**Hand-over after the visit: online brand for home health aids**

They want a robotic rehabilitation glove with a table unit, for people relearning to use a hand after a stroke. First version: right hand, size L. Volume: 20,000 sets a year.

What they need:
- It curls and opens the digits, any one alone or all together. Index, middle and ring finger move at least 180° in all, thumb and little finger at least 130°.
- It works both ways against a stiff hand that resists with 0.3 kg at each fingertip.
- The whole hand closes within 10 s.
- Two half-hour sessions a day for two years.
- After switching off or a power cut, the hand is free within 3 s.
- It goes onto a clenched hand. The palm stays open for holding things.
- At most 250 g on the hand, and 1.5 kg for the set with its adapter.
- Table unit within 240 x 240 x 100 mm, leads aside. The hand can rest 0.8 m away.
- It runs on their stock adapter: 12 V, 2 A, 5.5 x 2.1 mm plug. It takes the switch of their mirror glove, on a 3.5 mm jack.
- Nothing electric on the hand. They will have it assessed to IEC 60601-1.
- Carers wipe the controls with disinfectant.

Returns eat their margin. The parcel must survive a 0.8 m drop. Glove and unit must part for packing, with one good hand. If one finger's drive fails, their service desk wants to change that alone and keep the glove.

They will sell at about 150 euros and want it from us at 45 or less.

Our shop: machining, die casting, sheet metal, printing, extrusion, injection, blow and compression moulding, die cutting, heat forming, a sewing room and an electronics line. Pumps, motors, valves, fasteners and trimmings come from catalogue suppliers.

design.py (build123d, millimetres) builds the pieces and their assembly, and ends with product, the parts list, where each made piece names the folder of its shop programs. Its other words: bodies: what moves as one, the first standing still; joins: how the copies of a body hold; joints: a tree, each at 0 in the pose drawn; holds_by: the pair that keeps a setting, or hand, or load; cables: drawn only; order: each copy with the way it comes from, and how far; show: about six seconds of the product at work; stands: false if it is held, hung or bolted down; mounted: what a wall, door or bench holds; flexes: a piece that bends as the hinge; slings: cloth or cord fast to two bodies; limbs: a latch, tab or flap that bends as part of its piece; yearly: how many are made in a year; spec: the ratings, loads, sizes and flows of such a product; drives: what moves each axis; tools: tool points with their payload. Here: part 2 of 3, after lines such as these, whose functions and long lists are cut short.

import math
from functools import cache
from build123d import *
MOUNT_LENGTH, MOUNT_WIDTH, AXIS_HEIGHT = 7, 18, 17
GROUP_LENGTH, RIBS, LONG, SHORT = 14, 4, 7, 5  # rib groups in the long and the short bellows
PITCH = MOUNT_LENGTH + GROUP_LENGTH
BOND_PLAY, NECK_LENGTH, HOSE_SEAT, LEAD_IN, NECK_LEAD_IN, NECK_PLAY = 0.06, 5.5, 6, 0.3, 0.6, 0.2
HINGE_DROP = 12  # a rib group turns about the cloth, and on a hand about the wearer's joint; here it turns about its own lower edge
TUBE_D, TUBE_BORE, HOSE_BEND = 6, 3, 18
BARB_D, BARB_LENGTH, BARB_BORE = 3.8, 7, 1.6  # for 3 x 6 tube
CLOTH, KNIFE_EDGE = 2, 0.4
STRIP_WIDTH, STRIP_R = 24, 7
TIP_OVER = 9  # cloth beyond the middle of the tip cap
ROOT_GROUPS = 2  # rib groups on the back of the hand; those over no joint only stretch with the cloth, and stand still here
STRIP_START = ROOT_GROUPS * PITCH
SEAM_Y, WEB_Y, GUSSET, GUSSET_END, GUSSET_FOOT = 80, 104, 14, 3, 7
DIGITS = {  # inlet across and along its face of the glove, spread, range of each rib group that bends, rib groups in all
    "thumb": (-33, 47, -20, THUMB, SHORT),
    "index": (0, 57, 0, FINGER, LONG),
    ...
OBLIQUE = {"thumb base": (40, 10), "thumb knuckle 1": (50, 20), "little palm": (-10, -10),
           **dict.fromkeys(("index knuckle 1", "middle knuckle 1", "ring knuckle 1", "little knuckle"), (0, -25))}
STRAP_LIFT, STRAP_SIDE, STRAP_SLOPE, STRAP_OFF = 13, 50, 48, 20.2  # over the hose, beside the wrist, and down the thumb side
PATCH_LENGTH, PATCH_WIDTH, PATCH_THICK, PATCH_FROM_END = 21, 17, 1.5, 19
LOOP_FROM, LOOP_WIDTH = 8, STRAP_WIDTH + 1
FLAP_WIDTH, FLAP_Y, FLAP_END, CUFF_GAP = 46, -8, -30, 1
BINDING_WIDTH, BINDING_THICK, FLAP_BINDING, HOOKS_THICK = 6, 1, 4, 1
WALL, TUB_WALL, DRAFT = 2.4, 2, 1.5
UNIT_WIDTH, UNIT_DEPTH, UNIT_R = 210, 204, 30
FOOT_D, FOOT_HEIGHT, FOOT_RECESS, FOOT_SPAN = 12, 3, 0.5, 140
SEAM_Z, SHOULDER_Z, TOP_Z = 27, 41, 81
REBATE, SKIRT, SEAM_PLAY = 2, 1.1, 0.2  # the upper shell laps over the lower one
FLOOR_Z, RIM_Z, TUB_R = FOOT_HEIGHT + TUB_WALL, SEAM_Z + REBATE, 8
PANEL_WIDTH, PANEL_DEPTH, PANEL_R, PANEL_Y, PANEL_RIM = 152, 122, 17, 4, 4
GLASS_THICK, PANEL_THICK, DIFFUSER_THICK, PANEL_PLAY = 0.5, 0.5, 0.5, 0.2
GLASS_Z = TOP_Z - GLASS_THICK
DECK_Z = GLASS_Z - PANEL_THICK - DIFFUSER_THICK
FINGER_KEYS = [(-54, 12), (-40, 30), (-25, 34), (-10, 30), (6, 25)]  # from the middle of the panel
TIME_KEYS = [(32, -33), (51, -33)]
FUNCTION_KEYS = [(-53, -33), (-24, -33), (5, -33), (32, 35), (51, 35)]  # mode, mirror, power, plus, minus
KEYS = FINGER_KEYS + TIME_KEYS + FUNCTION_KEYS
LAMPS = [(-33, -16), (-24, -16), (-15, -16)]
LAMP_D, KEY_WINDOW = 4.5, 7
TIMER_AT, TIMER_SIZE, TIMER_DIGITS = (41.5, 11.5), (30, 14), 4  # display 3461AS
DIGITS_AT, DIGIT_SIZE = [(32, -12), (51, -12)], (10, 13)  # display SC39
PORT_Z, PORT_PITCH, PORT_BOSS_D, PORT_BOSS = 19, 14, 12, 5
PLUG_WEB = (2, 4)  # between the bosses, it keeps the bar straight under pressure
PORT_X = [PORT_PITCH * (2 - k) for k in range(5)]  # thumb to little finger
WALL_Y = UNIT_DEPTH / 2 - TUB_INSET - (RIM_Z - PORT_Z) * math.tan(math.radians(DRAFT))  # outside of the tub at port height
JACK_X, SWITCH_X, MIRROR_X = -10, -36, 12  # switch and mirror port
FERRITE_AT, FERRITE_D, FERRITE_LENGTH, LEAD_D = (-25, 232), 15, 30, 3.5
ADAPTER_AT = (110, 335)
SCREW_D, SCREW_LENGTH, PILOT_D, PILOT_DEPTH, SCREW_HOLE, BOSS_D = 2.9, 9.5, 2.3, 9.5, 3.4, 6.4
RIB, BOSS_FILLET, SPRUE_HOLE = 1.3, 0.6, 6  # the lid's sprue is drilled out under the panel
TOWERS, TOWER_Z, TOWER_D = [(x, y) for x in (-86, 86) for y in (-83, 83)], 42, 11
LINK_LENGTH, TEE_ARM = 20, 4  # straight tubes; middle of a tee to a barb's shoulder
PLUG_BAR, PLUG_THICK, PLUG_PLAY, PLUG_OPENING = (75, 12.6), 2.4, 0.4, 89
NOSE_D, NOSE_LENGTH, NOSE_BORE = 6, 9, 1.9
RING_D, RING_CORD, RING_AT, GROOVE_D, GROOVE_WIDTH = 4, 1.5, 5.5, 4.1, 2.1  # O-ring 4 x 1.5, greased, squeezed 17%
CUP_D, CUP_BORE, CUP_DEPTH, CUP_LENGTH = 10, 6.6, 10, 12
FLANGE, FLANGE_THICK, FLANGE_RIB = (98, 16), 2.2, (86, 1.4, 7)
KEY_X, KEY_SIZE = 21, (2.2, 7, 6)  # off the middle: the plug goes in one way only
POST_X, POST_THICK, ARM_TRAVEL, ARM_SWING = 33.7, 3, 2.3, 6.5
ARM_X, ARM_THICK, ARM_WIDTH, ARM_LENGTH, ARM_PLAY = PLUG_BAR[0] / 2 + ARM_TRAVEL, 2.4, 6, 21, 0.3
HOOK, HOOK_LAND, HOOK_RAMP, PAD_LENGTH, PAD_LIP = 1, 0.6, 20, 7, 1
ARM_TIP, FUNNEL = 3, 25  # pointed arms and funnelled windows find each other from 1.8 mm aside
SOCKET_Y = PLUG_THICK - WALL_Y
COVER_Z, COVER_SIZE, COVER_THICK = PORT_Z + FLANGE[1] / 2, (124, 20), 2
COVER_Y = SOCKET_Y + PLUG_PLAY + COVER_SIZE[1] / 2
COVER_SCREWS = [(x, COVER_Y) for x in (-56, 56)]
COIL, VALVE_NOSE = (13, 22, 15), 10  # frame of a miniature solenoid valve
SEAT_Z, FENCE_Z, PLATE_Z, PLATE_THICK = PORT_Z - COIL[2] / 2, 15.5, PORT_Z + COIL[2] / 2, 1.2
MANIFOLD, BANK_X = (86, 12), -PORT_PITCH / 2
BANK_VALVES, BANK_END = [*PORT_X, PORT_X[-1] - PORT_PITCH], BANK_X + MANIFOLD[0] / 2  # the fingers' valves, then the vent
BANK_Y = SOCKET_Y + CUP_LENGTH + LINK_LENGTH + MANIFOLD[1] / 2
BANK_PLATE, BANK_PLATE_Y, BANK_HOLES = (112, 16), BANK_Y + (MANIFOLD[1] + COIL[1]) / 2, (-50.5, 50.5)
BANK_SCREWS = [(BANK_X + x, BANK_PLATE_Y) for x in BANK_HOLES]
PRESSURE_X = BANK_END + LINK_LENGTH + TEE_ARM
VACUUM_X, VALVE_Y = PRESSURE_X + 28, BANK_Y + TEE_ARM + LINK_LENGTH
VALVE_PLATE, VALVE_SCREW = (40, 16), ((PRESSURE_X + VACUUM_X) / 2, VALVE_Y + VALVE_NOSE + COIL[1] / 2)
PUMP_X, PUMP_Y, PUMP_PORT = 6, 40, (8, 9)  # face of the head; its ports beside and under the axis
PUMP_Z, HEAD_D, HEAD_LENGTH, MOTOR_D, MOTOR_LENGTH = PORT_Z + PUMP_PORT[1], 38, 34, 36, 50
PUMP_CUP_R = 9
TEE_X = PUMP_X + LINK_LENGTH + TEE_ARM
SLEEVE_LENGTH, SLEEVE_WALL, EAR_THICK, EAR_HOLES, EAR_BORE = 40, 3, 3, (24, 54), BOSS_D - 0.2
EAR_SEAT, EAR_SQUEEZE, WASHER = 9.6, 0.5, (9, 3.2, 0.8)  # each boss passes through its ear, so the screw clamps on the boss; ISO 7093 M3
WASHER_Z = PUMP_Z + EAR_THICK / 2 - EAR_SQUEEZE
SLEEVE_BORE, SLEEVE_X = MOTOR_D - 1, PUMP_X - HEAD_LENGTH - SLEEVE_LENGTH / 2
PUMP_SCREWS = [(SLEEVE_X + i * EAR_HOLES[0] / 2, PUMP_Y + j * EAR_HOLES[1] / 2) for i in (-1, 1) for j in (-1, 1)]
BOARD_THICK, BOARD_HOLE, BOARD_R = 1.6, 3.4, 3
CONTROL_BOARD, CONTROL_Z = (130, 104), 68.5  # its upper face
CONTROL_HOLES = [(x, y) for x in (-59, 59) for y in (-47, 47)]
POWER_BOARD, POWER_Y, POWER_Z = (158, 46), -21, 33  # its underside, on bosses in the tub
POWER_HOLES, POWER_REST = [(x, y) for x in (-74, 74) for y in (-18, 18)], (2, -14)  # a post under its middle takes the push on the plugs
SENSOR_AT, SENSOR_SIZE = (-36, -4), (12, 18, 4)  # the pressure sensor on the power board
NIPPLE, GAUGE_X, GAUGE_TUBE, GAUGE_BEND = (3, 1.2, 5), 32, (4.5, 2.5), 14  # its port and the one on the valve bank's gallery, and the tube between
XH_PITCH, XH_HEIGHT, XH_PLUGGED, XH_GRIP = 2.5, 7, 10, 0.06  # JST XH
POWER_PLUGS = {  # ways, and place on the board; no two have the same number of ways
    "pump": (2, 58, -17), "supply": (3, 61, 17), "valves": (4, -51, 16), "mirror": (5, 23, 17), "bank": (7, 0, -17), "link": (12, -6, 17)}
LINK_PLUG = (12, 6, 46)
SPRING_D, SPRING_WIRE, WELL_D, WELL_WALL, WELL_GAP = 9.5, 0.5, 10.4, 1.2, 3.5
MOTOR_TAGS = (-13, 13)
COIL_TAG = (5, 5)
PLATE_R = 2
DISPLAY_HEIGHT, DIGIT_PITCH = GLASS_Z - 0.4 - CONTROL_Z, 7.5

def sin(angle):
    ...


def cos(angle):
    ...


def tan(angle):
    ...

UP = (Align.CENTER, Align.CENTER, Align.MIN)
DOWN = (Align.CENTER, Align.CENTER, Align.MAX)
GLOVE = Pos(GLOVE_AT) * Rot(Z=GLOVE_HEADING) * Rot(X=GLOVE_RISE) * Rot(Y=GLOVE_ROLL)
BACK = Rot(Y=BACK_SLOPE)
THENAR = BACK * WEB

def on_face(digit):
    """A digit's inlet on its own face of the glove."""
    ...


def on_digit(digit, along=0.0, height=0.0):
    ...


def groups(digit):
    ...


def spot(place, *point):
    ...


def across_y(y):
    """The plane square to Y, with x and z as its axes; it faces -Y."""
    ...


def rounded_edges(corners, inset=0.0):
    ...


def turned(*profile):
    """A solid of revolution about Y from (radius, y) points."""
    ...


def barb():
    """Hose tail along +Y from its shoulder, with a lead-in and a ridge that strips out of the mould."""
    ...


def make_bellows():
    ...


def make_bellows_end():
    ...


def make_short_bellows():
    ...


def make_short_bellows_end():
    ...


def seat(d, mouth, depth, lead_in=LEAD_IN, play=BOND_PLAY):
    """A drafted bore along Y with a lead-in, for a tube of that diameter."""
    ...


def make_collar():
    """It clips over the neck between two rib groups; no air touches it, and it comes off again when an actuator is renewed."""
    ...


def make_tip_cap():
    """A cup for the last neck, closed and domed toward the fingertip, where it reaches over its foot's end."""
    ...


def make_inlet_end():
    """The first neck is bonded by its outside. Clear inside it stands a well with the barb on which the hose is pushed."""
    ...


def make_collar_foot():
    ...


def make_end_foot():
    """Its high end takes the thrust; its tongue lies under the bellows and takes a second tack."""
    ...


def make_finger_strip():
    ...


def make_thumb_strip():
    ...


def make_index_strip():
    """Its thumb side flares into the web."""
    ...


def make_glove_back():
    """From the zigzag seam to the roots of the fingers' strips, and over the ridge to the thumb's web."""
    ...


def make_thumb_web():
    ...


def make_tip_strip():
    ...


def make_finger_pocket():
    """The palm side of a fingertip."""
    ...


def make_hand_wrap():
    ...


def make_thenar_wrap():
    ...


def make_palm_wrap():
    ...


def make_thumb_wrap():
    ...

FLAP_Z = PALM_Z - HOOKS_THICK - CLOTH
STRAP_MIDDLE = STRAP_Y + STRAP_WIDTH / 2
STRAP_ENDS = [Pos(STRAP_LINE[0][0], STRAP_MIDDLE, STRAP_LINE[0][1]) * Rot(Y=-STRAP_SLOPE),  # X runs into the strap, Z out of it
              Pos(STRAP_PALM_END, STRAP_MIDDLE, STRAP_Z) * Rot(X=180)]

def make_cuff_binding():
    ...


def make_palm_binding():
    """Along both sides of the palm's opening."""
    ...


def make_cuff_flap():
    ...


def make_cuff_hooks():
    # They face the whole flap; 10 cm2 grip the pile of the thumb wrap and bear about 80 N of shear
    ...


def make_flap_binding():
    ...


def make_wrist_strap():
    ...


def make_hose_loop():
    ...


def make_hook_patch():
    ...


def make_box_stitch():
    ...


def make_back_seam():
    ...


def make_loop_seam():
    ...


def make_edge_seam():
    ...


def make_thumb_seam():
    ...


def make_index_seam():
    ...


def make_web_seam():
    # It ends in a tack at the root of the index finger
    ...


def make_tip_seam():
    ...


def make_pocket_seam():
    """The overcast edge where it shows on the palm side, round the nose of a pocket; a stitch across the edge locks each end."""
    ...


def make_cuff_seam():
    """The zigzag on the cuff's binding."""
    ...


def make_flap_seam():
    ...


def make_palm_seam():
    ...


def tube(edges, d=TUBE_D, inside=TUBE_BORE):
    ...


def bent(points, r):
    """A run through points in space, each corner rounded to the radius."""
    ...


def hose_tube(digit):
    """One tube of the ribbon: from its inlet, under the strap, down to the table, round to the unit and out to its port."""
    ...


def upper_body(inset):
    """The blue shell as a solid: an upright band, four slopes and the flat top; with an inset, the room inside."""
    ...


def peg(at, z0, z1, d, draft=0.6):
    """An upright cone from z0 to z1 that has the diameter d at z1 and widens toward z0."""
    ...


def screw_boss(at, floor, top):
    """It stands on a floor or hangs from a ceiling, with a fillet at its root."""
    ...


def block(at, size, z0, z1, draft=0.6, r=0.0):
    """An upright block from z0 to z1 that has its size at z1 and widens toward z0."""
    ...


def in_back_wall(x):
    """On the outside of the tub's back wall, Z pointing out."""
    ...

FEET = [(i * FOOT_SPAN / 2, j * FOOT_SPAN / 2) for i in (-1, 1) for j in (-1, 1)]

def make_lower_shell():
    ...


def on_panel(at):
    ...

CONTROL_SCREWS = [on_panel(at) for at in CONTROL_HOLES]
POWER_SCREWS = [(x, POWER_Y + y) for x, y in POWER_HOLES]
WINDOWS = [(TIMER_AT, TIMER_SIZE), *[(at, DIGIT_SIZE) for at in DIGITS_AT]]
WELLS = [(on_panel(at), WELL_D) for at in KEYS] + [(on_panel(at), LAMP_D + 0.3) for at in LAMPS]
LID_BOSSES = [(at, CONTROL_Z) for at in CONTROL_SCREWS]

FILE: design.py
def lid_inside():
    """Bosses for the control board and the case, the wells that guide the touch springs and keep the lamps apart; and the pilot holes."""
    root = DECK_Z - WALL + 0.5
    posts = [peg(at, root, TOWER_Z, BOSS_D) & upper_body(WALL / 2) for at in TOWERS] + [screw_boss(at, DECK_Z - WALL, z) for at, z in LID_BOSSES]
    posts += [peg(at, root, CONTROL_Z + WELL_GAP, d + 2 * WELL_WALL) for at, d in WELLS]
    return posts, [peg(at, z, z + PILOT_DEPTH, PILOT_D - 0.05, 0.2) for at, z in LID_BOSSES + [(at, TOWER_Z) for at in TOWERS]]


def lid_topside():
    """The panel's recess, and what opens into it."""
    cuts = [block((0, PANEL_Y), (PANEL_WIDTH + 2 * PANEL_PLAY, PANEL_DEPTH + 2 * PANEL_PLAY), TOP_Z + 1, DECK_Z, 3, PANEL_R + PANEL_PLAY)]
    cuts += [peg(at, TOP_Z, CONTROL_Z + WELL_GAP, d) for at, d in WELLS]
    return cuts + [block(on_panel(at), (w + 1, h + 1), TOP_Z, DECK_Z - WALL, 3) for at, (w, h) in WINDOWS]


def lid_rebate():
    return block((0, 0), (UNIT_WIDTH - 2 * SKIRT, UNIT_DEPTH - 2 * SKIRT), SEAM_Z, RIM_Z, 1, UNIT_R - SKIRT)


def make_upper_shell():
    posts, pilots = lid_inside()
    cuts = [lid_rebate(), *lid_topside(), *pilots, Pos(0, 0, DECK_Z) * Cylinder(SPRUE_HOLE / 2, 4 * WALL)]
    with BuildPart() as part:
        add(upper_body(0))
        add(upper_body(WALL), mode=Mode.SUBTRACT)
        add(posts)
        add(cuts, mode=Mode.SUBTRACT)
    return part.part


def panel_sheet(thick):
    with BuildPart() as part:
        with BuildSketch():
            RectangleRounded(PANEL_WIDTH, PANEL_DEPTH, PANEL_R)
            for at, (w, h) in WINDOWS:
                with Locations(at):
                    RectangleRounded(w + 0.8, h + 0.8, 0.5, mode=Mode.SUBTRACT)
        extrude(amount=thick)
    return part.part


def make_panel_cover():
    """One unbroken clear sheet, bonded all over: it shuts the windows of displays, keys and lamps, and wipes clean."""
    with BuildPart() as part:
        with BuildSketch():
            RectangleRounded(PANEL_WIDTH, PANEL_DEPTH, PANEL_R)
        extrude(amount=GLASS_THICK)
    return part.part


def make_diffuser():
    """Milky sheet under the panel: it shuts the lamp windows, and the touch springs press on it."""
    return panel_sheet(DIFFUSER_THICK)


def make_panel():
    with BuildPart() as part:
        add(panel_sheet(PANEL_THICK))
        with BuildSketch():
            with Locations(*FINGER_KEYS, *TIME_KEYS, *LAMPS):
                Circle(LAMP_D / 2)
            with Locations(*FUNCTION_KEYS):
                RectangleRounded(KEY_WINDOW, KEY_WINDOW, 1.5)
        extrude(amount=PANEL_THICK, mode=Mode.SUBTRACT)
    return part.part


def make_foot():
    with BuildPart() as part:
        Cone(FOOT_D / 2 - 1, FOOT_D / 2, FOOT_HEIGHT + FOOT_RECESS, align=DOWN)
    return part.part


def make_screw():
    with BuildPart() as part:
        Cylinder(2.75, 2.4, align=UP)
        fillet(part.edges().sort_by(Axis.Z)[-1], 1)
        Cylinder(SCREW_D / 2, SCREW_LENGTH - 2.3, align=DOWN)
        with Locations((0, 0, -SCREW_LENGTH)):
            Cone(0.3, SCREW_D / 2, 2.3, align=UP)
        with Locations(Pos(0, 0, 2.4), Pos(0, 0, 2.4) * Rot(Z=90)):
            Box(3, 0.7, 1.3, align=DOWN, mode=Mode.SUBTRACT)
    return part.part


def ring(outside, bore, height):
    with BuildPart() as part:
        Cylinder(outside / 2, height, align=UP)
        Cylinder(bore / 2, height, align=UP, mode=Mode.SUBTRACT)
    return part.part


def make_washer():
    return ring(*WASHER)


# ======================================================================== Hose plug and socket
def plug_bores():
    """Each port from the hose's side (the tube's seat), and from the nose's."""
    floor, end = HOSE_SEAT - PORT_BOSS, PLUG_THICK + NOSE_LENGTH
    return seat(TUBE_D, -PORT_BOSS, HOSE_SEAT), turned((0, floor), (NOSE_BORE / 2 - 0.1, floor), (NOSE_BORE / 2, end), (0, end))


def pointed(length, width, taper, tip, start=-1.0):
    """Seen from the side: a tongue along Y that narrows to its tip."""
    side = [(start, -width / 2), (length - taper, -width / 2), (length, -tip / 2)]
    with BuildPart() as part:
        with BuildSketch(Plane.YZ):
            Polygon(*side, *[(y, -z) for y, z in reversed(side)], align=None)
        extrude(amount=PLUG_BAR[0], both=True)
    return part.part


ARM_BOW = (ARM_X + ARM_THICK - POST_X) / 2
ARM_ROOT = ARM_LENGTH - ARM_BOW


def spring_arms():
    """From the back of the bar: each post, its bow, and the arm that comes back past the hook to the pad."""
    outer, post, catch, end = ARM_X + ARM_THICK, POST_X + POST_THICK, FLANGE_THICK + ARM_PLAY, -PLUG_THICK - PAD_LENGTH
    crest = outer + ARM_PLAY + HOOK
    with BuildPart() as part:
        with BuildSketch():
            with BuildLine():
                Polyline((POST_X, ARM_ROOT), (POST_X, 0.8), (POST_X - 0.6, 0), (POST_X - 0.6, -1), (post, -1), (post, ARM_ROOT))
                RadiusArc((post, ARM_ROOT), (ARM_X, ARM_ROOT), (ARM_X - post) / 2)
                Polyline((ARM_X, ARM_ROOT), (ARM_X, end), (outer + PAD_LIP, end), (outer + PAD_LIP, end + PAD_LIP), (outer, end + 2 * PAD_LIP), (outer, catch),
                         (crest, catch), (crest, catch + HOOK_LAND), (outer, catch + HOOK_LAND + (crest - outer) / tan(HOOK_RAMP)), (outer, ARM_ROOT))
                ThreePointArc((outer, ARM_ROOT), (outer - ARM_BOW, ARM_LENGTH), (POST_X, ARM_ROOT))
            make_face()
            mirror(about=Plane.YZ)
        extrude(amount=ARM_WIDTH, both=True)
        add(pointed(ARM_LENGTH, ARM_WIDTH, ARM_BOW / 2, ARM_TIP, end), mode=Mode.INTERSECT)
    return part.part


def plug_key():
    width, length, height = KEY_SIZE
    with BuildPart() as part:
        add(pointed(length, height, 2, height - 2))
        Box(width, 2 * length, height, mode=Mode.INTERSECT)
    return part.part


def port_boss():
    head, mouth = PORT_BOSS_D / 2, (TUBE_D + BOND_PLAY) / 2 + LEAD_IN
    with BuildPart() as part:
        with BuildSketch() as section:
            Polygon((0, 1), (0, -PORT_BOSS), (mouth, -PORT_BOSS), (head - 0.5, 0.3 - PORT_BOSS), (head, 0), (head, 1), align=None)
            fillet(section.vertices().sort_by_distance((head, -PORT_BOSS))[0], 2)
        revolve(axis=Axis.Y)
    return part.part


def make_hose_plug():
    """A bar that lies flush in the wall, with five bosses outside; inside five sealed noses, the key and two spring arms."""
    a, b, end = PLUG_THICK + RING_AT - GROOVE_WIDTH / 2, PLUG_THICK + RING_AT + GROOVE_WIDTH / 2, PLUG_THICK + NOSE_LENGTH
    nose = turned((0, 1), (NOSE_D / 2, 1), (NOSE_D / 2, a - 0.05), (GROOVE_D / 2, a), (GROOVE_D / 2, b), (NOSE_D / 2, b + 0.05),
                  (NOSE_D / 2, end - 0.8), (NOSE_D / 2 - 0.5, end), (0, end))
    lean, high = PLUG_BAR[1] / 2 * tan(0.6), PLUG_BAR[1] / 2
    boss, bores = port_boss(), plug_bores()
    with BuildPart() as part:
        with BuildSketch(Plane.XZ):
            SlotOverall(*PLUG_BAR)
        extrude(amount=-PLUG_THICK)
        with BuildSketch(Plane.YZ):
            Polygon((0, 0), (lean, -high), (PLUG_THICK - lean, -high), (PLUG_THICK, 0), (PLUG_THICK - lean, high), (lean, high), align=None)
        extrude(amount=PLUG_BAR[0], both=True, mode=Mode.INTERSECT)
        with Locations((0, 1)):
            Box(2 * PORT_X[0], PLUG_WEB[1] + 1, PLUG_WEB[0], align=(Align.CENTER, Align.MAX, Align.CENTER))
        with Locations(*[(x, 0) for x in PORT_X]):
            add([nose, boss])
            add(list(bores), mode=Mode.SUBTRACT)
        add([Pos(0, PLUG_THICK) * spring_arms(), Pos(KEY_X, PLUG_THICK) * plug_key()])
    return part.part


def make_o_ring():
    with BuildPart() as part:
        Torus((RING_D + RING_CORD) / 2, RING_CORD / 2)
    return part.part


def socket_bores():
    end = CUP_LENGTH + BARB_LENGTH
    port = turned((0, 0), (CUP_BORE / 2 + 0.5, 0), (CUP_BORE / 2 + 0.04, 1.2), (CUP_BORE / 2 - 0.04, CUP_DEPTH), (BARB_BORE / 2 + 0.1, CUP_DEPTH), (BARB_BORE / 2, end), (0, end))
    key = block((KEY_X, 0), (KEY_SIZE[0] + 2 * ARM_PLAY, KEY_SIZE[2] + 2 * ARM_PLAY), 0, FLANGE_THICK, FUNNEL)
    windows = [block((s * (POST_X + ARM_BOW), 0), (2 * (ARM_BOW + ARM_PLAY), ARM_WIDTH + 2 * ARM_PLAY), 0, FLANGE_THICK, FUNNEL) for s in (-1, 1)]
    return [*[Pos(x, 0) * port for x in PORT_X], *[Rot(X=-90) * window for window in (key, *windows)]]


def make_hose_socket():
    with BuildPart() as part:
        add(Rot(X=-90) * block((0, 0), FLANGE, FLANGE_THICK, 0, -0.6, 1.5))
        with Locations(*[(x, 0) for x in PORT_X]):
            add([turned((0, 1), (CUP_D / 2 + 0.15, 1), (CUP_D / 2, CUP_LENGTH), (0, CUP_LENGTH)), Pos(0, CUP_LENGTH) * barb()])
        add([Rot(X=-90) * block((0, s * (FLANGE[1] / 2 - 0.9)), FLANGE_RIB[:2], 1, FLANGE_THICK + FLANGE_RIB[2]) for s in (-1, 1)])
        add(socket_bores(), mode=Mode.SUBTRACT)
    return part.part


def make_socket_cover():
    """Holds the socket's flange down."""
    return plate(COVER_SIZE, PLATE_R, [(x, 0) for x, _ in COVER_SCREWS], SCREW_HOLE, COVER_THICK)


# ======================================================================== Pump and valves
def make_pump_motor():
    front, rear = -HEAD_LENGTH, -HEAD_LENGTH - MOTOR_LENGTH
    with BuildPart() as part:
        add(turned((0, rear - 3), (6, rear - 3), (6, rear), (MOTOR_D / 2 - 1, rear), (MOTOR_D / 2, rear + 1), (MOTOR_D / 2, front),
                   (6, front), (6, front + 2), (1.5, front + 2), (1.5, front + 6), (0, front + 6)))
        with Locations(*[(x, rear, 0) for x in MOTOR_TAGS]):
            Box(0.5, 10, 2.8)
    return part.part


def make_pump_crankcase():
    r = HEAD_D / 2
    with BuildPart() as part:
        add(turned((6, -HEAD_LENGTH), (r, -HEAD_LENGTH), (r, -10), (r - 2, -10), (r - 2, 2 - HEAD_LENGTH), (6, 2 - HEAD_LENGTH)))
    return part.part


def wobble_pin():
    return Solid.make_cylinder(1, 9, Plane((0, -18, 0), z_dir=(0, -cos(15), sin(15))))


def make_pump_eccentric():
    with BuildPart() as part:
        add(turned((1.5, -31), (5, -31), (5, -23), (0, -23), (0, -28), (1.5, -28)))
        add(wobble_pin(), mode=Mode.SUBTRACT)
    return part.part


def make_pump_wobble_plate():
    with BuildPart() as part:
        with BuildSketch(across_y(-17)):
            with PolarLocations(5, 3, 90):
                SlotOverall(17, 8)
        extrude(amount=2)
        add(wobble_pin())
    return part.part


def make_pump_diaphragm():
    with BuildPart() as part:
        add(turned((0, -10), (HEAD_D / 2, -10), (HEAD_D / 2, -9), (0, -9)))
        with Locations(*[Rot(Y=120 * k) * Pos(0, 0, PUMP_CUP_R) for k in range(3)]):
            add(turned((0, -17), (5, -17), (7, -10), (0, -10)))
            add(turned((0, -15.5), (4.4, -15.5), (6.2, -9), (0, -9)), mode=Mode.SUBTRACT)
    return part.part


def make_pump_valve_plate():
    with BuildPart() as part:
        with BuildSketch(across_y(-6)):
            Circle(HEAD_D / 2)
            for radius in (4.5, 13):  # seats of the outlet and inlet flaps
                with PolarLocations(radius, 3, 90):
                    Circle(1, mode=Mode.SUBTRACT)
        extrude(amount=3)
    return part.part


def bore(length, start=0.0):
    return turned((0, start), (1.1, start), (1.1, length), (0, length))


def make_pump_cover():
    """The middle room leads to the outlet, the ring round it to the inlet."""
    outlet = (PUMP_PORT[0], -PUMP_PORT[1])
    with BuildPart() as part:
        add(turned((0, -6), (HEAD_D / 2, -6), (HEAD_D / 2, -1), (HEAD_D / 2 - 1, 0), (0, 0)))
        with BuildSketch(across_y(-2)):
            Circle(HEAD_D / 2 - 2)
            for more, mode in ((1, Mode.SUBTRACT), (0, Mode.ADD)):
                Circle(6 + more, mode=mode)
                SlotCenterPoint((outlet[0] / 2, outlet[1] / 2), outlet, 3 + 2 * more, mode=mode)
        extrude(amount=4, mode=Mode.SUBTRACT)
        with Locations(*[(s * outlet[0], 0, outlet[1]) for s in (-1, 1)]):
            add(barb())
            add(bore(BARB_LENGTH, -3), mode=Mode.SUBTRACT)
    return part.part


def make_pump_sleeve():
    """Stretched over the motor, it hangs the pump by two ears clear of the floor."""
    with BuildPart() as part:
        with BuildSketch(Plane.YZ) as section:
            Circle(MOTOR_D / 2 + SLEEVE_WALL)
            Rectangle(EAR_HOLES[1] + 15, EAR_THICK)
            fillet([v for v in section.vertices() if abs(v.X) < EAR_HOLES[1] / 2], 1)
            Circle(SLEEVE_BORE / 2, mode=Mode.SUBTRACT)
        extrude(amount=SLEEVE_LENGTH / 2, both=True)
        with GridLocations(*EAR_HOLES, 2, 2):
            Hole(EAR_BORE / 2)
    return part.part


def solenoid():
    """A coil in its steel yoke, from y = 0, with two solder tags."""
    with BuildPart() as part:
        Box(*COIL, align=(Align.CENTER, Align.MIN, Align.CENTER))
        with Locations((0, COIL[1] / 2)):
            Box(COIL[0], COIL[1] - 2.4, COIL[2] - 2.4, mode=Mode.SUBTRACT)
            Cylinder(5.8, COIL[1], rotation=(90, 0, 0))
        with Locations(*[(x, COIL[1], COIL_TAG[1]) for x in (-COIL_TAG[0], COIL_TAG[0])]):
            Box(1.5, 6, 0.5)
    return part.part


def make_valve_bank():
    """Six two-way valves on one gallery, all open at rest. Five shut to hold their fingers while others move; the sixth joins the gallery to the room."""
    nipple = ring(*NIPPLE)
    with BuildPart() as part:
        with Locations((BANK_X, 0)):
            Box(*MANIFOLD, COIL[2])
        for x in BANK_VALVES:
            add([Pos(x, MANIFOLD[1] / 2) * solenoid(), Pos(x, -MANIFOLD[1] / 2) * Rot(Z=180) * barb()])
            add(Pos(x, 0) * bore(-MANIFOLD[1] / 2 - BARB_LENGTH), mode=Mode.SUBTRACT)
        with Locations(Pos(BANK_END, 0) * Rot(Z=-90)):
            add(barb())
            add(bore(BARB_LENGTH, 4 - MANIFOLD[0]), mode=Mode.SUBTRACT)
        with Locations((GAUGE_X, 0, COIL[2] / 2)):
            add(nipple)
            Hole(NIPPLE[1] / 2, COIL[2] / 2)
    return part.part


def make_solenoid_valve():
    """The pump's port is behind the coil. At rest the pressure side's valve opens it to the vent in the nose, the vacuum side's to the front."""
    length = VALVE_NOSE + COIL[1]
    with BuildPart() as part:
        Box(COIL[0], VALVE_NOSE, COIL[2], align=(Align.CENTER, Align.MIN, Align.CENTER))
        add([Pos(0, VALVE_NOSE) * solenoid(), Rot(Z=180) * barb(), Pos(0, length) * barb()])
        add(bore(length + BARB_LENGTH, -BARB_LENGTH), mode=Mode.SUBTRACT)
        with Locations((0, VALVE_NOSE / 2, COIL[2] / 2)):
            Hole(1.1, 5)
    return part.part


def make_relief_valve():
    with BuildPart() as part:
        add([turned((0, 0), (5, 0), (5, -12), (4, -12), (4, -16), (0, -16)), barb()])
        add([bore(BARB_LENGTH, -4), bore(-16, -6)], mode=Mode.SUBTRACT)
    return part.part


def make_tee():
    """The run lies along X, the branch along +Y."""
    with BuildPart() as part:
        Box(2 * TEE_ARM, 2 * TEE_ARM, TUBE_D)
        with Locations(*[Rot(Z=a) for a in (-90, 0, 90)]):
            add(Pos(0, TEE_ARM) * barb())
        Box(3, 3, 3, mode=Mode.SUBTRACT)
        with Locations(*[Rot(Z=a) for a in (-90, 0, 90)]):
            add(bore(TEE_ARM + BARB_LENGTH, 1.4), mode=Mode.SUBTRACT)
    return part.part


def make_link_tube():
    return tube([Edge.make_line((0, 0, 0), (0, LINK_LENGTH, 0))])


def make_pressure_tube():
    return tube(rounded_edges([(TEE_X + TEE_ARM, PUMP_Y - PUMP_PORT[0]), (PRESSURE_X, PUMP_Y - PUMP_PORT[0], 18), (PRESSURE_X, VALVE_Y + VALVE_NOSE + COIL[1])]))


def make_vacuum_tube():
    return tube(rounded_edges([(TEE_X + TEE_ARM, PUMP_Y + PUMP_PORT[0]), (VACUUM_X, PUMP_Y + PUMP_PORT[0], 30), (VACUUM_X, VALVE_Y + VALVE_NOSE + COIL[1])]))


def make_return_tube():
    return tube(rounded_edges([(VACUUM_X, VALVE_Y), (VACUUM_X, BANK_Y, 17), (PRESSURE_X + TEE_ARM, BANK_Y)]))


def make_pressure_sensor():
    nipple = ring(*NIPPLE)
    with BuildPart() as part:
        Box(*SENSOR_SIZE, align=DOWN)
        add(nipple)
    return part.part


def make_gauge_tube():
    ends = Vector(GAUGE_X, BANK_Y, PLATE_Z), SENSOR.position
    top = ends[1].Z + NIPPLE[2] + GAUGE_BEND
    return tube(bent([ends[0], *[Vector(end.X, end.Y, top) for end in ends], ends[1]], GAUGE_BEND), *GAUGE_TUBE)


def plate(size, r, holes, d, thick):
    with BuildPart() as part:
        with BuildSketch():
            RectangleRounded(*size, r)
            with Locations(*holes):
                Circle(d / 2, mode=Mode.SUBTRACT)
        extrude(amount=thick)
    return part.part


def make_fixing_plate():
    return plate(BANK_PLATE, PLATE_R, [(x, 0) for x in BANK_HOLES], SCREW_HOLE, PLATE_THICK)


def make_valve_clamp():
    return plate(VALVE_PLATE, PLATE_R, [(0, 0)], SCREW_HOLE, PLATE_THICK)


# ======================================================================== Electrics
def make_control_board():
    return plate(CONTROL_BOARD, BOARD_R, CONTROL_HOLES, BOARD_HOLE, BOARD_THICK)


def make_power_board():
    return plate(POWER_BOARD, BOARD_R, POWER_HOLES, BOARD_HOLE, BOARD_THICK)


def make_touch_spring():
    # A coil of free length 14 that carries its key's electrode from the board up to the panel; drawn as its envelope
    return ring(SPRING_D, SPRING_D - 2 * SPRING_WIRE, DECK_Z - CONTROL_Z)


def numerals(count):
    """The light guides of seven-segment digits on their common back."""
    with BuildPart() as part:
        with BuildSketch(Plane.XY.offset(DISPLAY_HEIGHT)):
            with GridLocations(DIGIT_PITCH, 0, count, 1):
                with GridLocations(0, 4.6, 1, 3):
                    Rectangle(2.6, 1.2)
                with GridLocations(4.2, 4.6, 2, 2):
                    Rectangle(1.2, 4)
        extrude(amount=-1)
        with Locations((0, 0, DISPLAY_HEIGHT - 1)):
            Box(count * DIGIT_PITCH - 0.8, 11, 1, align=DOWN)
    return part.part


def display(size, count):
    with BuildPart() as part:
        Box(*size, DISPLAY_HEIGHT, align=UP)
        add(numerals(count), mode=Mode.SUBTRACT)
    return part.part


def header(ways):
    """JST XH shrouded header with its key slot."""
    with BuildPart() as part:
        Box((ways + 1) * XH_PITCH, 5.8, XH_HEIGHT, align=UP)
        add(lead_plug(ways, XH_GRIP), mode=Mode.SUBTRACT)
    return part.part


def lead_plug(ways, less=0.0):
    with BuildPart() as part:
        with Locations((0, 0, 2)):
            Box((ways + 1) * XH_PITCH - 1.6 - less, 4.2 - less, XH_PLUGGED - 2, align=UP)
        with Locations((0, -2.4, 2)):
            Box(1.5, 1, XH_PLUGGED - 2, align=UP)
    return part.part


ROCKER_SWITCH_L = 15  # rim length, in front of the panel
ROCKER_SWITCH_W = 10.5  # rim width
ROCKER_SWITCH_RIM = 1.5  # rim thickness
ROCKER_SWITCH_CUT_L = 13.5  # cut-out length
ROCKER_SWITCH_CUT_W = 8.5  # cut-out width
ROCKER_SWITCH_PANEL_MIN = 0.8  # thinnest panel
ROCKER_SWITCH_PANEL_MAX = 2  # thickest panel
ROCKER_SWITCH_DEPTH = 10.5  # body depth behind the panel's front, without the tabs
ROCKER_SWITCH_TILT = 11  # tilt of the rocker to either side
ROCKER_SWITCH_TAB_W = 2.8  # width of the push-on tabs
ROCKER_SWITCH_TAB_L = 6  # length of the tabs
ROCKER_SWITCH_TABS = [[0, 0], [5, 0]]  # tabs' places, x and y


def make_rocker_switch_housing():
    with BuildPart() as housing:
        with Locations((0, 0, ROCKER_SWITCH_RIM / 2)):
            Box(ROCKER_SWITCH_L, ROCKER_SWITCH_W, ROCKER_SWITCH_RIM)
        fillet(housing.edges().filter_by(Axis.Z), 1)
        chamfer(housing.faces().sort_by(Axis.Z)[-1].edges(), 0.5)
        with Locations((0, 0, -ROCKER_SWITCH_DEPTH / 2)):
            Box(ROCKER_SWITCH_CUT_L - 0.3, ROCKER_SWITCH_CUT_W - 0.3, ROCKER_SWITCH_DEPTH)
        with BuildSketch(Plane.XZ):  # snap wedges at both ends; their slopes take every panel thickness
            end = ROCKER_SWITCH_CUT_L / 2 - 0.2
            Polygon((end, -ROCKER_SWITCH_PANEL_MIN), (end + 0.75, -ROCKER_SWITCH_PANEL_MAX - 0.4), (end, -ROCKER_SWITCH_DEPTH * 0.65), align=None)
            mirror(about=Plane.YZ)
        extrude(amount=ROCKER_SWITCH_CUT_W * 0.22, both=True)
        with Locations((0, 0, -2.5 - ROCKER_SWITCH_L / 10)):  # well for the rocker
            Box(ROCKER_SWITCH_CUT_L - 2.3, ROCKER_SWITCH_CUT_W - 1.7, ROCKER_SWITCH_L, align=(Align.CENTER, Align.CENTER, Align.MIN), mode=Mode.SUBTRACT)
        with Locations(Location((0, 0, ROCKER_SWITCH_RIM / 2), (90, 0, 0))):
            Cylinder(0.65, ROCKER_SWITCH_CUT_W - 0.8, mode=Mode.SUBTRACT)  # the rocker's pivots snap in here
        with Locations(*[(x, y, -ROCKER_SWITCH_DEPTH - ROCKER_SWITCH_TAB_L / 2) for x, y in ROCKER_SWITCH_TABS]):
            Box(0.8, ROCKER_SWITCH_TAB_W, ROCKER_SWITCH_TAB_L)
        with Locations(*[Location((x, y, -ROCKER_SWITCH_DEPTH - ROCKER_SWITCH_TAB_L * 0.6), (0, 90, 0)) for x, y in ROCKER_SWITCH_TABS]):
            Cylinder(ROCKER_SWITCH_TAB_W / 7, 2, mode=Mode.SUBTRACT)
    return housing.part


def make_rocker_switch_rocker():
    r, slope = ROCKER_SWITCH_CUT_L / 2 - 1.3, math.tan(math.radians(ROCKER_SWITCH_TILT))
    top = ROCKER_SWITCH_RIM / 2 + 0.3  # height of the V's bottom above the pivot
    with BuildPart() as level:
        with BuildSketch(Plane.XZ):
            Circle(r)
            Polygon((0, top), (r, top + r * slope), (r, -2), (-r, -2), (-r, top + r * slope), align=None, mode=Mode.INTERSECT)
        extrude(amount=ROCKER_SWITCH_CUT_W / 2 - 1, both=True)
        with Locations(Location((0, 0, 0), (90, 0, 0))):
            Cylinder(0.6, ROCKER_SWITCH_CUT_W - 0.9)
        with BuildSketch(Plane(Location((0.55 * r, 0, top + 0.55 * r * slope), (0, -ROCKER_SWITCH_TILT, 0)))):
            Rectangle(r * 0.4, 0.6)  # I: on
        extrude(amount=-0.2, mode=Mode.SUBTRACT)
        with BuildSketch(Plane(Location((-0.55 * r, 0, top + 0.55 * r * slope), (0, ROCKER_SWITCH_TILT, 0)))):
            Circle(r * 0.2)  # O: off
            Circle(r * 0.2 - 0.5, mode=Mode.SUBTRACT)
        extrude(amount=-0.2, mode=Mode.SUBTRACT)
    with BuildPart() as rocker:
        with Locations(Location((0, 0, ROCKER_SWITCH_RIM / 2), (0, -ROCKER_SWITCH_TILT, 0))):
            add(level.part)
    return rocker.part


def make_power_jack():
    with BuildPart() as part:
        Cylinder(5, 2, align=UP)
        Cylinder(4, 8, align=DOWN)
        Cylinder(3.25, 13, align=DOWN)
        add(Pos(0, 0, -8) * ring(5.6, 2, 10), mode=Mode.SUBTRACT)
    return part.part


def nut(flats, thread, thick):
    with BuildPart() as part:
        with BuildSketch():
            RegularPolygon(flats / 2, 6, major_radius=False)
            Circle(thread / 2, mode=Mode.SUBTRACT)
        extrude(amount=thick)
    return part.part


def make_mirror_jack():
    with BuildPart() as part:
        Box(9, 10.5, 10, align=DOWN)
        Cylinder(3, 4.5, align=UP)
        Cylinder(1.8, 19, mode=Mode.SUBTRACT)
        with Locations((-3, 0, -10), (3, 0, -10)):
            Box(0.4, 1.2, 3.5, align=DOWN)
    return part.part


def make_power_plug():
    with BuildPart() as part:
        Cylinder(5, 22, align=UP)
        with Locations((0, 0, 22)):
            Cone(4, 2.6, 10, align=UP)
        add(Pos(0, 0, -9.5) * ring(5.5, 2, 9.5))
    return part.part


def make_ferrite():
    """The ribbed barrel on the lead, with a stepped bend relief at each end."""
    r, half = FERRITE_D / 2, FERRITE_LENGTH / 2
    end = [(r, half - 1.5), (r - 1.5, half), (4, half), (4, half + 2), (5, half + 2), (5, half + 4), (3, half + 4), (3, half + 6), (4, half + 6), (2.5, half + 9), (0, half + 9)]
    with BuildPart() as part:
        add(turned(*[(x, -y) for x, y in reversed(end)], *end))
        with GridLocations(0, 4.5, 1, 5):
            add(turned((r - 1, -0.8), (r, -0.8), (r, 0.8), (r - 1, 0.8)), mode=Mode.SUBTRACT)
    return part.part


def make_mains_adapter():
    """It lies on its back; the lead leaves toward +Y."""
    with BuildPart() as part:
        Box(52, 88, 37, align=UP)
        fillet(part.edges().filter_by(Axis.Z), 6)
        fillet(part.edges().group_by(Axis.Z)[0], 3)
        with BuildSketch(Plane.XY.offset(37)):  # Europlug, CEE 7/16
            Polygon((17.6, 0), (12.6, 6.8), (-12.6, 6.8), (-17.6, 0), (-12.6, -6.8), (12.6, -6.8), align=None)
        extrude(amount=17)
        with Locations((-9.3, 0, 54), (9.3, 0, 54)):
            Cylinder(2, 19, align=UP)
        add(Pos(0, 44, 18) * turned((0, 0), (3.8, 0), (2.8, 10), (0, 10)))
    return part.part


# ======================================================================== Assembly
PUMP = Pos(PUMP_X, PUMP_Y, PUMP_Z) * Rot(Z=-90)
ROCKER_PIVOT, SWITCH_TAB_END = ROCKER_SWITCH_RIM / 2, -ROCKER_SWITCH_DEPTH - ROCKER_SWITCH_TAB_L
CONTROL = Pos(0, PANEL_Y, CONTROL_Z)
POWER = Pos(0, POWER_Y, POWER_Z) * Rot(Z=180)

SENSOR = POWER * Pos(*SENSOR_AT, BOARD_THICK + SENSOR_SIZE[2])
HEADERS = {name: POWER * Pos(x, y, BOARD_THICK) for name, (_, x, y) in POWER_PLUGS.items()}
HEADERS["control"] = CONTROL * Pos(*LINK_PLUG[1:], -BOARD_THICK) * Rot(Y=180)
OUTLET_Y, INLET_Y = PUMP_Y - PUMP_PORT[0], PUMP_Y + PUMP_PORT[0]
LINKS = [  # start and heading of each straight tube, and what it joins
    *[((x, SOCKET_Y + CUP_LENGTH), 0, "Hose socket-1", "Valve bank-1") for x in PORT_X],
    ((BANK_END, BANK_Y), -90, "Valve bank-1", "Tee-3"), ((PRESSURE_X, BANK_Y + TEE_ARM), 0, "Tee-3", "Solenoid valve-1"),
    ((PUMP_X, OUTLET_Y), -90, "Pump cover-1", "Tee-1"), ((PUMP_X, INLET_Y), -90, "Pump cover-1", "Tee-2"),
    ((TEE_X, OUTLET_Y - TEE_ARM), 180, "Tee-1", "Exhaust valve-1"), ((TEE_X, INLET_Y + TEE_ARM), 0, "Tee-2", "Intake valve-1")]
SCREWS = [*[Pos(*at, WASHER_Z + WASHER[2]) for at in PUMP_SCREWS], *[Pos(*at, PLATE_Z + PLATE_THICK) for at in (*BANK_SCREWS, VALVE_SCREW)],
          *[Pos(*at, COVER_Z + COVER_THICK) for at in COVER_SCREWS], *[Pos(*at, CONTROL_Z - BOARD_THICK) * Rot(X=180) for at in CONTROL_SCREWS],
          *[Pos(*at, POWER_Z + BOARD_THICK) for at in POWER_SCREWS], *[Pos(*at, TOWER_Z - TUB_WALL) * Rot(X=180) for at in TOWERS]]
BELLOWS = [(d, k) for d in DIGITS for k in range(groups(d))]
LENGTHS = {name + " end" * end: [(d, k) for d, k in BELLOWS if groups(d) == count and (k == count - 1) == end]
           for name, count in (("Bellows", LONG), ("Short bellows", SHORT)) for end in (False, True)}
COLLARS = [(d, k) for d, k in BELLOWS if k]
ENDS = [(d, k) for d in DIGITS for k in (0, groups(d))]
STRIPS = [(d, k) for d, k in BELLOWS if ROOT_GROUPS + (d in ("thumb", "index")) <= k < groups(d) - 1]

if __name__ == "__main__":
    bellows, bellows_end, short_bellows, short_end = make_bellows(), make_bellows_end(), make_short_bellows(), make_short_bellows_end()
    collar, tip_cap, inlet_end = make_collar(), make_tip_cap(), make_inlet_end()
    collar_foot, end_foot, edge_seam, tip_seam, pocket_seam = make_collar_foot(), make_end_foot(), make_edge_seam(), make_tip_seam(), make_pocket_seam()
    strip, tip_strip, pocket, patch, box_stitch = make_finger_strip(), make_tip_strip(), make_finger_pocket(), make_hook_patch(), make_box_stitch()
    screw, washer, foot, o_ring, spring = make_screw(), make_washer(), make_foot(), make_o_ring(), make_touch_spring()
    tee, link, relief = make_tee(), make_link_tube(), make_relief_valve()
    digit_display, numeral = display(DIGIT_SIZE, 1), numerals(1)
    header_12, plug_12 = header(12), lead_plug(12)
    assembly = Compound(children=[
        Pos() * make_lower_shell(),  # Lower shell-1
        Pos() * make_upper_shell(),  # Upper shell-1
        Pos(0, PANEL_Y, DECK_Z) * make_diffuser(),  # Diffuser-1
        Pos(0, PANEL_Y, DECK_Z + DIFFUSER_THICK) * make_panel(),  # Panel-1
        Pos(0, PANEL_Y, GLASS_Z) * make_panel_cover(),  # Panel cover-1
        *[Pos(*at, FOOT_HEIGHT + FOOT_RECESS) * foot for at in FEET],  # Foot
        *[place * screw for place in SCREWS],  # Screw
        *[Pos(*at, WASHER_Z) * washer for at in PUMP_SCREWS],  # Washer
        PUMP * make_pump_motor(),  # Pump motor-1
        PUMP * make_pump_crankcase(),  # Pump crankcase-1
        PUMP * make_pump_eccentric(),  # Pump eccentric-1
        PUMP * make_pump_wobble_plate(),  # Pump wobble plate-1
        PUMP * make_pump_diaphragm(),  # Pump diaphragm-1
        PUMP * make_pump_valve_plate(),  # Pump valve plate-1
        PUMP * make_pump_cover(),  # Pump cover-1
        Pos(SLEEVE_X, PUMP_Y, PUMP_Z) * make_pump_sleeve(),  # Pump sleeve-1
        Pos(0, BANK_Y, PORT_Z) * make_valve_bank(),  # Valve bank-1
        Pos(BANK_X, BANK_PLATE_Y, PLATE_Z) * make_fixing_plate(),  # Fixing plate-1
        Pos(PRESSURE_X, VALVE_Y, PORT_Z) * make_solenoid_valve(),  # Solenoid valve-1
        Pos(VACUUM_X, VALVE_Y, PORT_Z) * make_solenoid_valve(),  # Vacuum solenoid-1
        Pos(*VALVE_SCREW, PLATE_Z) * make_valve_clamp(),  # Valve clamp-1
        Pos(TEE_X, OUTLET_Y, PORT_Z) * Rot(Z=180) * tee,  # Tee-1
        Pos(TEE_X, INLET_Y, PORT_Z) * tee,  # Tee-2
        Pos(PRESSURE_X, BANK_Y, PORT_Z) * tee,  # Tee-3
        Pos(TEE_X, OUTLET_Y - TEE_ARM - LINK_LENGTH, PORT_Z) * relief,  # Exhaust valve-1
        Pos(TEE_X, INLET_Y + TEE_ARM + LINK_LENGTH, PORT_Z) * Rot(Z=180) * relief,  # Intake valve-1
        *[Pos(*at, PORT_Z) * Rot(Z=heading) * link for at, heading, _, _ in LINKS],  # Link tube
        Pos(0, 0, PORT_Z) * make_pressure_tube(),  # Pressure tube-1
        Pos(0, 0, PORT_Z) * make_vacuum_tube(),  # Vacuum tube-1
        Pos(0, 0, PORT_Z) * make_return_tube(),  # Return tube-1
        Pos(0, SOCKET_Y, PORT_Z) * make_hose_socket(),  # Hose socket-1
        Pos(0, COVER_Y, COVER_Z) * make_socket_cover(),  # Socket cover-1
        Pos(0, -WALL_Y, PORT_Z) * make_hose_plug(),  # Hose plug-1
        *[Pos(x, SOCKET_Y + RING_AT, PORT_Z) * Rot(X=90) * o_ring for x in PORT_X],  # O-ring
        CONTROL * Pos(0, 0, -BOARD_THICK) * make_control_board(),  # Control board-1
        *[CONTROL * Pos(*at) * spring for at in KEYS],  # Touch spring
        CONTROL * Pos(*TIMER_AT) * display(TIMER_SIZE, TIMER_DIGITS),  # Timer display-1
        CONTROL * Pos(*TIMER_AT) * numerals(TIMER_DIGITS),  # Timer segments-1
        *[CONTROL * Pos(*at) * digit_display for at in DIGITS_AT],  # Digit display
        *[CONTROL * Pos(*at) * numeral for at in DIGITS_AT],  # Digit segments
        POWER * make_power_board(),  # Power board-1
        SENSOR * make_pressure_sensor(),  # Pressure sensor-1
        Pos() * make_gauge_tube(),  # Gauge tube-1
        HEADERS["pump"] * header(2),  # Lead header-1
        HEADERS["pump"] * lead_plug(2),  # Lead plug-1
        HEADERS["supply"] * header(3),  # Supply header-1
        HEADERS["supply"] * lead_plug(3),  # Supply plug-1
        HEADERS["valves"] * header(4),  # Coil header-1
        HEADERS["valves"] * lead_plug(4),  # Coil plug-1
        HEADERS["mirror"] * header(5),  # Mirror header-1
        HEADERS["mirror"] * lead_plug(5),  # Mirror plug-1
        HEADERS["bank"] * header(7),  # Bank header-1
        HEADERS["bank"] * lead_plug(7),  # Bank plug-1
        *[HEADERS[name] * header_12 for name in ("link", "control")],  # Ribbon header
        *[HEADERS[name] * plug_12 for name in ("link", "control")],  # Ribbon plug
        in_back_wall(SWITCH_X) * make_rocker_switch_housing(),  # Switch housing-1
        in_back_wall(SWITCH_X) * Pos(0, 0, ROCKER_PIVOT) * Rot(Y=2 * ROCKER_SWITCH_TILT) * Pos(0, 0, -ROCKER_PIVOT) * make_rocker_switch_rocker(),  # Switch rocker-1
        in_back_wall(JACK_X) * make_power_jack(),  # Power jack-1
        in_back_wall(JACK_X) * Pos(0, 0, -TUB_WALL - 4) * nut(13, 8, 4),  # Power jack nut-1
        in_back_wall(MIRROR_X) * Pos(0, 0, -TUB_WALL) * make_mirror_jack(),  # Mirror jack-1
        in_back_wall(MIRROR_X) * nut(8, 6, 1.8),  # Mirror jack nut-1
        in_back_wall(JACK_X) * Pos(0, 0, 2) * make_power_plug(),  # Power plug-1
        Pos(*FERRITE_AT, FERRITE_D / 2) * make_ferrite(),  # Ferrite-1
        Pos(*ADAPTER_AT) * Rot(Z=90) * make_mains_adapter(),  # Mains adapter-1
        GLOVE * make_hand_wrap(),  # Hand wrap-1
        GLOVE * make_thenar_wrap(),  # Thenar wrap-1
        GLOVE * make_palm_wrap(),  # Palm wrap-1
        GLOVE * make_thumb_wrap(),  # Thumb wrap-1
        GLOVE * make_cuff_binding(),  # Cuff binding-1
        GLOVE * make_palm_binding(),  # Palm binding-1
        GLOVE * Pos(FLAP_END, FLAP_Y, FLAP_Z + CLOTH) * make_cuff_hooks(),  # Cuff hooks-1
        GLOVE * Pos(FLAP_END, FLAP_Y, FLAP_Z) * make_cuff_flap(),  # Cuff flap-1
        GLOVE * Pos(FLAP_END, FLAP_Y, FLAP_Z - BINDING_THICK) * make_flap_binding(),  # Flap binding-1
        GLOVE * make_cuff_seam(),  # Cuff seam-1
        GLOVE * make_palm_seam(),  # Palm seam-1
        GLOVE * Pos(FLAP_END, FLAP_Y, FLAP_Z - BINDING_THICK) * make_flap_seam(),  # Flap seam-1
        GLOVE * make_wrist_strap(),  # Wrist strap-1
        GLOVE * make_hose_loop(),  # Hose loop-1
        *[GLOVE * end * Pos(PATCH_FROM_END, 0, -CLOTH) * patch for end in STRAP_ENDS],  # Hook patch
        *[GLOVE * end * Pos(PATCH_FROM_END, 0) * box_stitch for end in STRAP_ENDS],  # Box stitch
        GLOVE * THENAR * Pos(0, SEAM_Y) * Rot(Z=180) * make_back_seam(),  # Back seam-1
        GLOVE * BACK * Pos(LOOP_FROM + 2, STRAP_MIDDLE, STRAP_LIFT + CLOTH) * make_loop_seam(),  # Loop seam-1
        GLOVE * BACK * make_glove_back(),  # Glove back-1
        GLOVE * THENAR * make_thumb_web(),  # Thumb web-1
        on_digit("thumb", STRIP_START) * make_thumb_strip(),  # Thumb strip-1
        on_digit("index", STRIP_START) * make_index_strip(),  # Index strip-1
        *[on_digit(d, k * PITCH) * strip for d, k in STRIPS],  # Finger strip
        *[on_digit(d, groups(d) * PITCH + TIP_OVER, -STRIP_R) * tip_strip for d in DIGITS],  # Tip strip
        *[on_digit(d, groups(d) * PITCH + TIP_OVER, -STRIP_R) * Rot(Y=180) * pocket for d in DIGITS],  # Finger pocket
        GLOVE * THENAR * make_web_seam(),  # Web seam-1
        on_digit("thumb", STRIP_START) * make_thumb_seam(),  # Thumb seam-1
        on_digit("index", STRIP_START) * make_index_seam(),  # Index seam-1
        *[on_digit(d, k * PITCH) * edge_seam for d, k in STRIPS],  # Edge seam
        *[on_digit(d, (groups(d) - 1) * PITCH) * tip_seam for d in DIGITS],  # Tip seam
        *[on_digit(d, groups(d) * PITCH + TIP_OVER, -STRIP_R) * Rot(Y=180) * pocket_seam for d in DIGITS],  # Pocket seam
        *[on_digit(d, k * PITCH) * collar_foot for d, k in COLLARS],  # Collar foot
        *[on_digit(d, k * PITCH) * Rot(Z=180 if k else 0) * end_foot for d, k in ENDS],  # End foot
        *[on_digit(d, 0, AXIS_HEIGHT) * inlet_end for d in DIGITS],  # Inlet end
        *[on_digit(d, k * PITCH, AXIS_HEIGHT) * collar for d, k in COLLARS],  # Collar
        *[on_digit(d, groups(d) * PITCH, AXIS_HEIGHT) * tip_cap for d in DIGITS],  # Tip cap
        *[on_digit(d, k * PITCH, AXIS_HEIGHT) * bellows for d, k in LENGTHS["Bellows"]],  # Bellows
        *[on_digit(d, 0, AXIS_HEIGHT) * bellows_end for d, _ in LENGTHS["Bellows end"]],  # Bellows end
        *[on_digit(d, k * PITCH, AXIS_HEIGHT) * short_bellows for d, k in LENGTHS["Short bellows"]],  # Short bellows
        *[on_digit(d, 0, AXIS_HEIGHT) * short_end for d, _ in LENGTHS["Short bellows end"]],  # Short bellows end
        Pos() * hose_tube("thumb"),  # Thumb hose-1
        Pos() * hose_tube("index"),  # Index hose-1
        Pos() * hose_tube("middle"),  # Middle hose-1
        Pos() * hose_tube("ring"),  # Ring hose-1
        Pos() * hose_tube("little"),  # Little hose-1
    ])


# ======================================================================== Product
def copies(name, first, last):
    return [f"{name}-{k}" for k in range(first, last + 1)]


def of_digit(name, digit):
    return f"{name}-{list(DIGITS).index(digit) + 1}"


def bellows_at(digit, k):
    return next(f"{name}-{places.index((digit, k)) + 1}" for name, places in LENGTHS.items() if (digit, k) in places)


def mount_at(digit, k):
    return f"Collar-{COLLARS.index((digit, k)) + 1}" if (digit, k) in COLLARS else of_digit("Tip cap" if k else "Inlet end", digit)


def foot_at(digit, k):
    return f"Collar foot-{COLLARS.index((digit, k)) + 1}" if (digit, k) in COLLARS else f"End foot-{ENDS.index((digit, k)) + 1}"


def cloth_under(digit, k, kind="strip"):
    """The cloth that ends under mount k, or the seam along its edge."""
    if k <= ROOT_GROUPS:
        wrap, back = ROOT_CLOTH.get(digit, ("Hand wrap-1", "Glove back-1"))
        return wrap if spot(on_face(digit), 0, k * PITCH).Y < SEAM_Y else back
    if (digit, k - 1) in STRIPS:
        return f"{'Finger strip' if kind == 'strip' else 'Edge seam'}-{STRIPS.index((digit, k - 1)) + 1}"
    return of_digit(f"Tip {kind}", digit) if k == groups(digit) else f"{digit.capitalize()} {kind}-1"


def joint_at(digit, k):
    return f"{digit} {list(DIGITS[digit][3])[k - groups(digit)]}"


def link_of(digit, k):
    """The body that carries mount k."""
    number = k - groups(digit) + len(DIGITS[digit][3])
    return f"{digit} link {number}" if number > 0 else "frame"


def hinge(digit, k):
    """Rib group k turns about this X."""
    lean, skew = OBLIQUE.get(joint_at(digit, k), (0, 0))
    return on_digit(digit, (k + 0.5) * PITCH, AXIS_HEIGHT) * Rot(Y=-lean) * Pos(0, 0, -HINGE_DROP) * Rot(Z=skew)


def way(place, *direction):
    return list(spot(place, *direction) - place.position)


def put(names, side=(0, 0, 1), travel=60):
    return {"put": [names] if isinstance(names, str) else names, "from": list(side), "travel": travel}


def laid(names, how):
    return {"put": [names] if isinstance(names, str) else names, "in_place": how}


def curl(**shares):
    """Each digit named goes to that share of its range: one air channel bends all its rib groups together."""
    return {f"{digit} {joint}": round(share * most) for digit, share in shares.items() for joint, most in DIGITS[digit][3].items()}


def made(folder, material, finish, **more):
    return {"folder": folder, "material": material, "finish": finish, **more}


def bought(name, material, finish, grams, **more):
    return {"bought": name, "material": material, "finish": finish, "grams": grams, **more}


def cable(d, finish, *points):
    return {"d": d, "finish": finish, "through": [["frame", list(at), list(heading)] for at, heading in points]}


def pin_top(plug, pin, north=0.0, up=0.0):
    return spot(HEADERS[plug], (pin - (POWER_PLUGS[plug][0] + 1) / 2) * XH_PITCH, -north, XH_PLUGGED + up)


def lead(plug, pin, colour, *points):
    """A 0.34 mm2 wire (3 A) that rises from a pin of a plug on the power board."""
    return cable(1.3, f"{colour} plastic", (pin_top(plug, pin), RISE), *points)


def at_back(x, *point):
    return spot(in_back_wall(x), *point)


EAST, WEST, NORTH, SOUTH, RISE, SINK = (1, 0, 0), (-1, 0, 0), (0, 1, 0), (0, -1, 0), (0, 0, 1), (0, 0, -1)
BENDING = [(d, k) for d, k in BELLOWS if link_of(d, k + 1) != "frame"]
SEAMED = [(d, k) for d, k in BELLOWS if k >= ROOT_GROUPS]
ROOT_CLOTH = {"thumb": ("Thenar wrap-1", "Thumb web-1")}
BINDINGS = ("Cuff", "Palm", "Flap")
XH_KINDS = {"Lead": 2, "Supply": 3, "Coil": 4, "Mirror": 5, "Bank": 7, "Ribbon": 12}
HOSES = [f"{d.capitalize()} hose-1" for d in DIGITS]
PUMP_NAME = "diaphragm air pump 12 V 6 W, 8 l/min, +150 / -80 kPa, brushed motor with suppression capacitors"
PUMP_PARTS = {"Pump motor": ("steel", "zinc steel", 165), "Pump crankcase": ("ABS", "white plastic", 8), "Pump eccentric": ("acetal", "white plastic", 1),
              "Pump wobble plate": ("acetal", "white plastic", 1), "Pump diaphragm": ("rubber EPDM", "black rubber", 3),
              "Pump valve plate": ("ABS", "white plastic", 4), "Pump cover": ("ABS", "white plastic", 4)}
ORANGE, BLACK = "#f5892a fabric", "#141416 fabric"
TAG_Z, VALVE_TAG_Y, BANK_TAG_Y = PORT_Z + COIL_TAG[1], VALVE_Y + VALVE_NOSE + COIL[1] + 3, BANK_Y + MANIFOLD[1] / 2 + COIL[1] + 3

# A bellows works on 200 mm2. At +120 kPa it pushes 24 N; the cloth pulls back as much, 19.4 mm under the axis. Less the ribs' spring, the couple is 0.47 N m
# straight, the rated torque at 36 degrees, 0.23 N m at 42 and 0.15 at 50. On a hand the cloth also stretches, by a quarter in the fist, which gets 0.15 N m.
# At -75 kPa it pulls 15 N and opens with 0.29 N m or more, and it stays round at the pump's deepest vacuum. The folds are strained by up to a quarter.
# A straight finger that resists with 0.3 kg at its tip asks 0.29 N m at the knuckle, a curled one 0.15. The pump closes one loose digit in under 1 s.
RATED, PEAK = 0.29, 0.45

product = {
    "name": "Pneumatic rehabilitation robotic glove with table unit",
    "yearly": 20000,
    "pieces": {
        "Lower shell": made("lower_shell", "ABS", "#33343c plastic"),
        "Upper shell": made("upper_shell", "ABS", "#74b7ee plastic"),
        "Panel": made("panel", "PC", "#111113 plastic"),
        "Panel cover": made("panel_cover", "PC", "clear"),
        "Diffuser": made("diffuser", "PC", "#b4bff2 plastic"),
        "Hose plug": made("hose_plug", "ABS", "#33343c plastic"),
        "Hose socket": made("hose_socket", "acetal (POM)", "black plastic"),
        "Socket cover": made("socket_cover", "ABS", "black plastic"),
        "Pump sleeve": made("pump_sleeve", "rubber EPDM", "black rubber"),
        "Fixing plate": made("fixing_plate", "galvanised steel DX51D", "galvanised steel"),
        "Valve clamp": made("valve_clamp", "galvanised steel DX51D", "galvanised steel"),
        "Control board": made("control_board", "FR4", "green plastic"),
        "Power board": made("power_board", "FR4", "green plastic"),
        **{name: made(name.lower().replace(" ", "_"), "PVC", "black rubber", flexible=True) for name in LENGTHS},
        "Collar": made("collar", "ABS", "black plastic"),
        "Tip cap": made("tip_cap", "ABS", "black plastic"),
        "Inlet end": made("inlet_end", "ABS", "black plastic"),
        "Collar foot": made("collar_foot", "PP", "black plastic"),
        "End foot": made("end_foot", "PP", "black plastic"),
        # All cloth is heat-mouldable foam laminate (neoprene and EVA): the orange faced with knit, the black with the loop pile that hook tape grips.
        "Hand wrap": made("hand_wrap", "fabric", BLACK),
        "Thenar wrap": made("thenar_wrap", "fabric", BLACK),
        "Palm wrap": made("palm_wrap", "fabric", BLACK),
        "Thumb wrap": made("thumb_wrap", "fabric", BLACK),
        "Cuff flap": made("cuff_flap", "fabric", BLACK),
        "Wrist strap": made("wrist_strap", "fabric", ORANGE),
        "Hose loop": made("hose_loop", "fabric", ORANGE),
        "Glove back": made("glove_back", "fabric", ORANGE),
        "Thumb web": made("thumb_web", "fabric", ORANGE),
        "Thumb strip": made("thumb_strip", "fabric", ORANGE),
        "Index strip": made("index_strip", "fabric", ORANGE),
        "Finger strip": made("finger_strip", "fabric", ORANGE),
        "Tip strip": made("tip_strip", "fabric", ORANGE),
        "Finger pocket": made("finger_pocket", "fabric", ORANGE),
        "Cuff binding": bought("elastic binding tape, cut to length", "fabric", "#26262c fabric", 0.8),
        "Palm binding": bought("elastic binding tape, cut to length", "fabric", "#26262c fabric", 0.6),
        "Flap binding": bought("elastic binding tape, cut to length", "fabric", "#26262c fabric", 0.4),
        "Cuff hooks": bought("hook tape 50 wide, sew-on, cut to shape", "fabric", BLACK, 0.9),
        "Hook patch": bought("hook tape, sew-on, cut to length", "fabric", BLACK, 0.3),
        "Box stitch": bought("polyester sewing thread, box stitch", "fabric", "#d9661a fabric", 0.02),
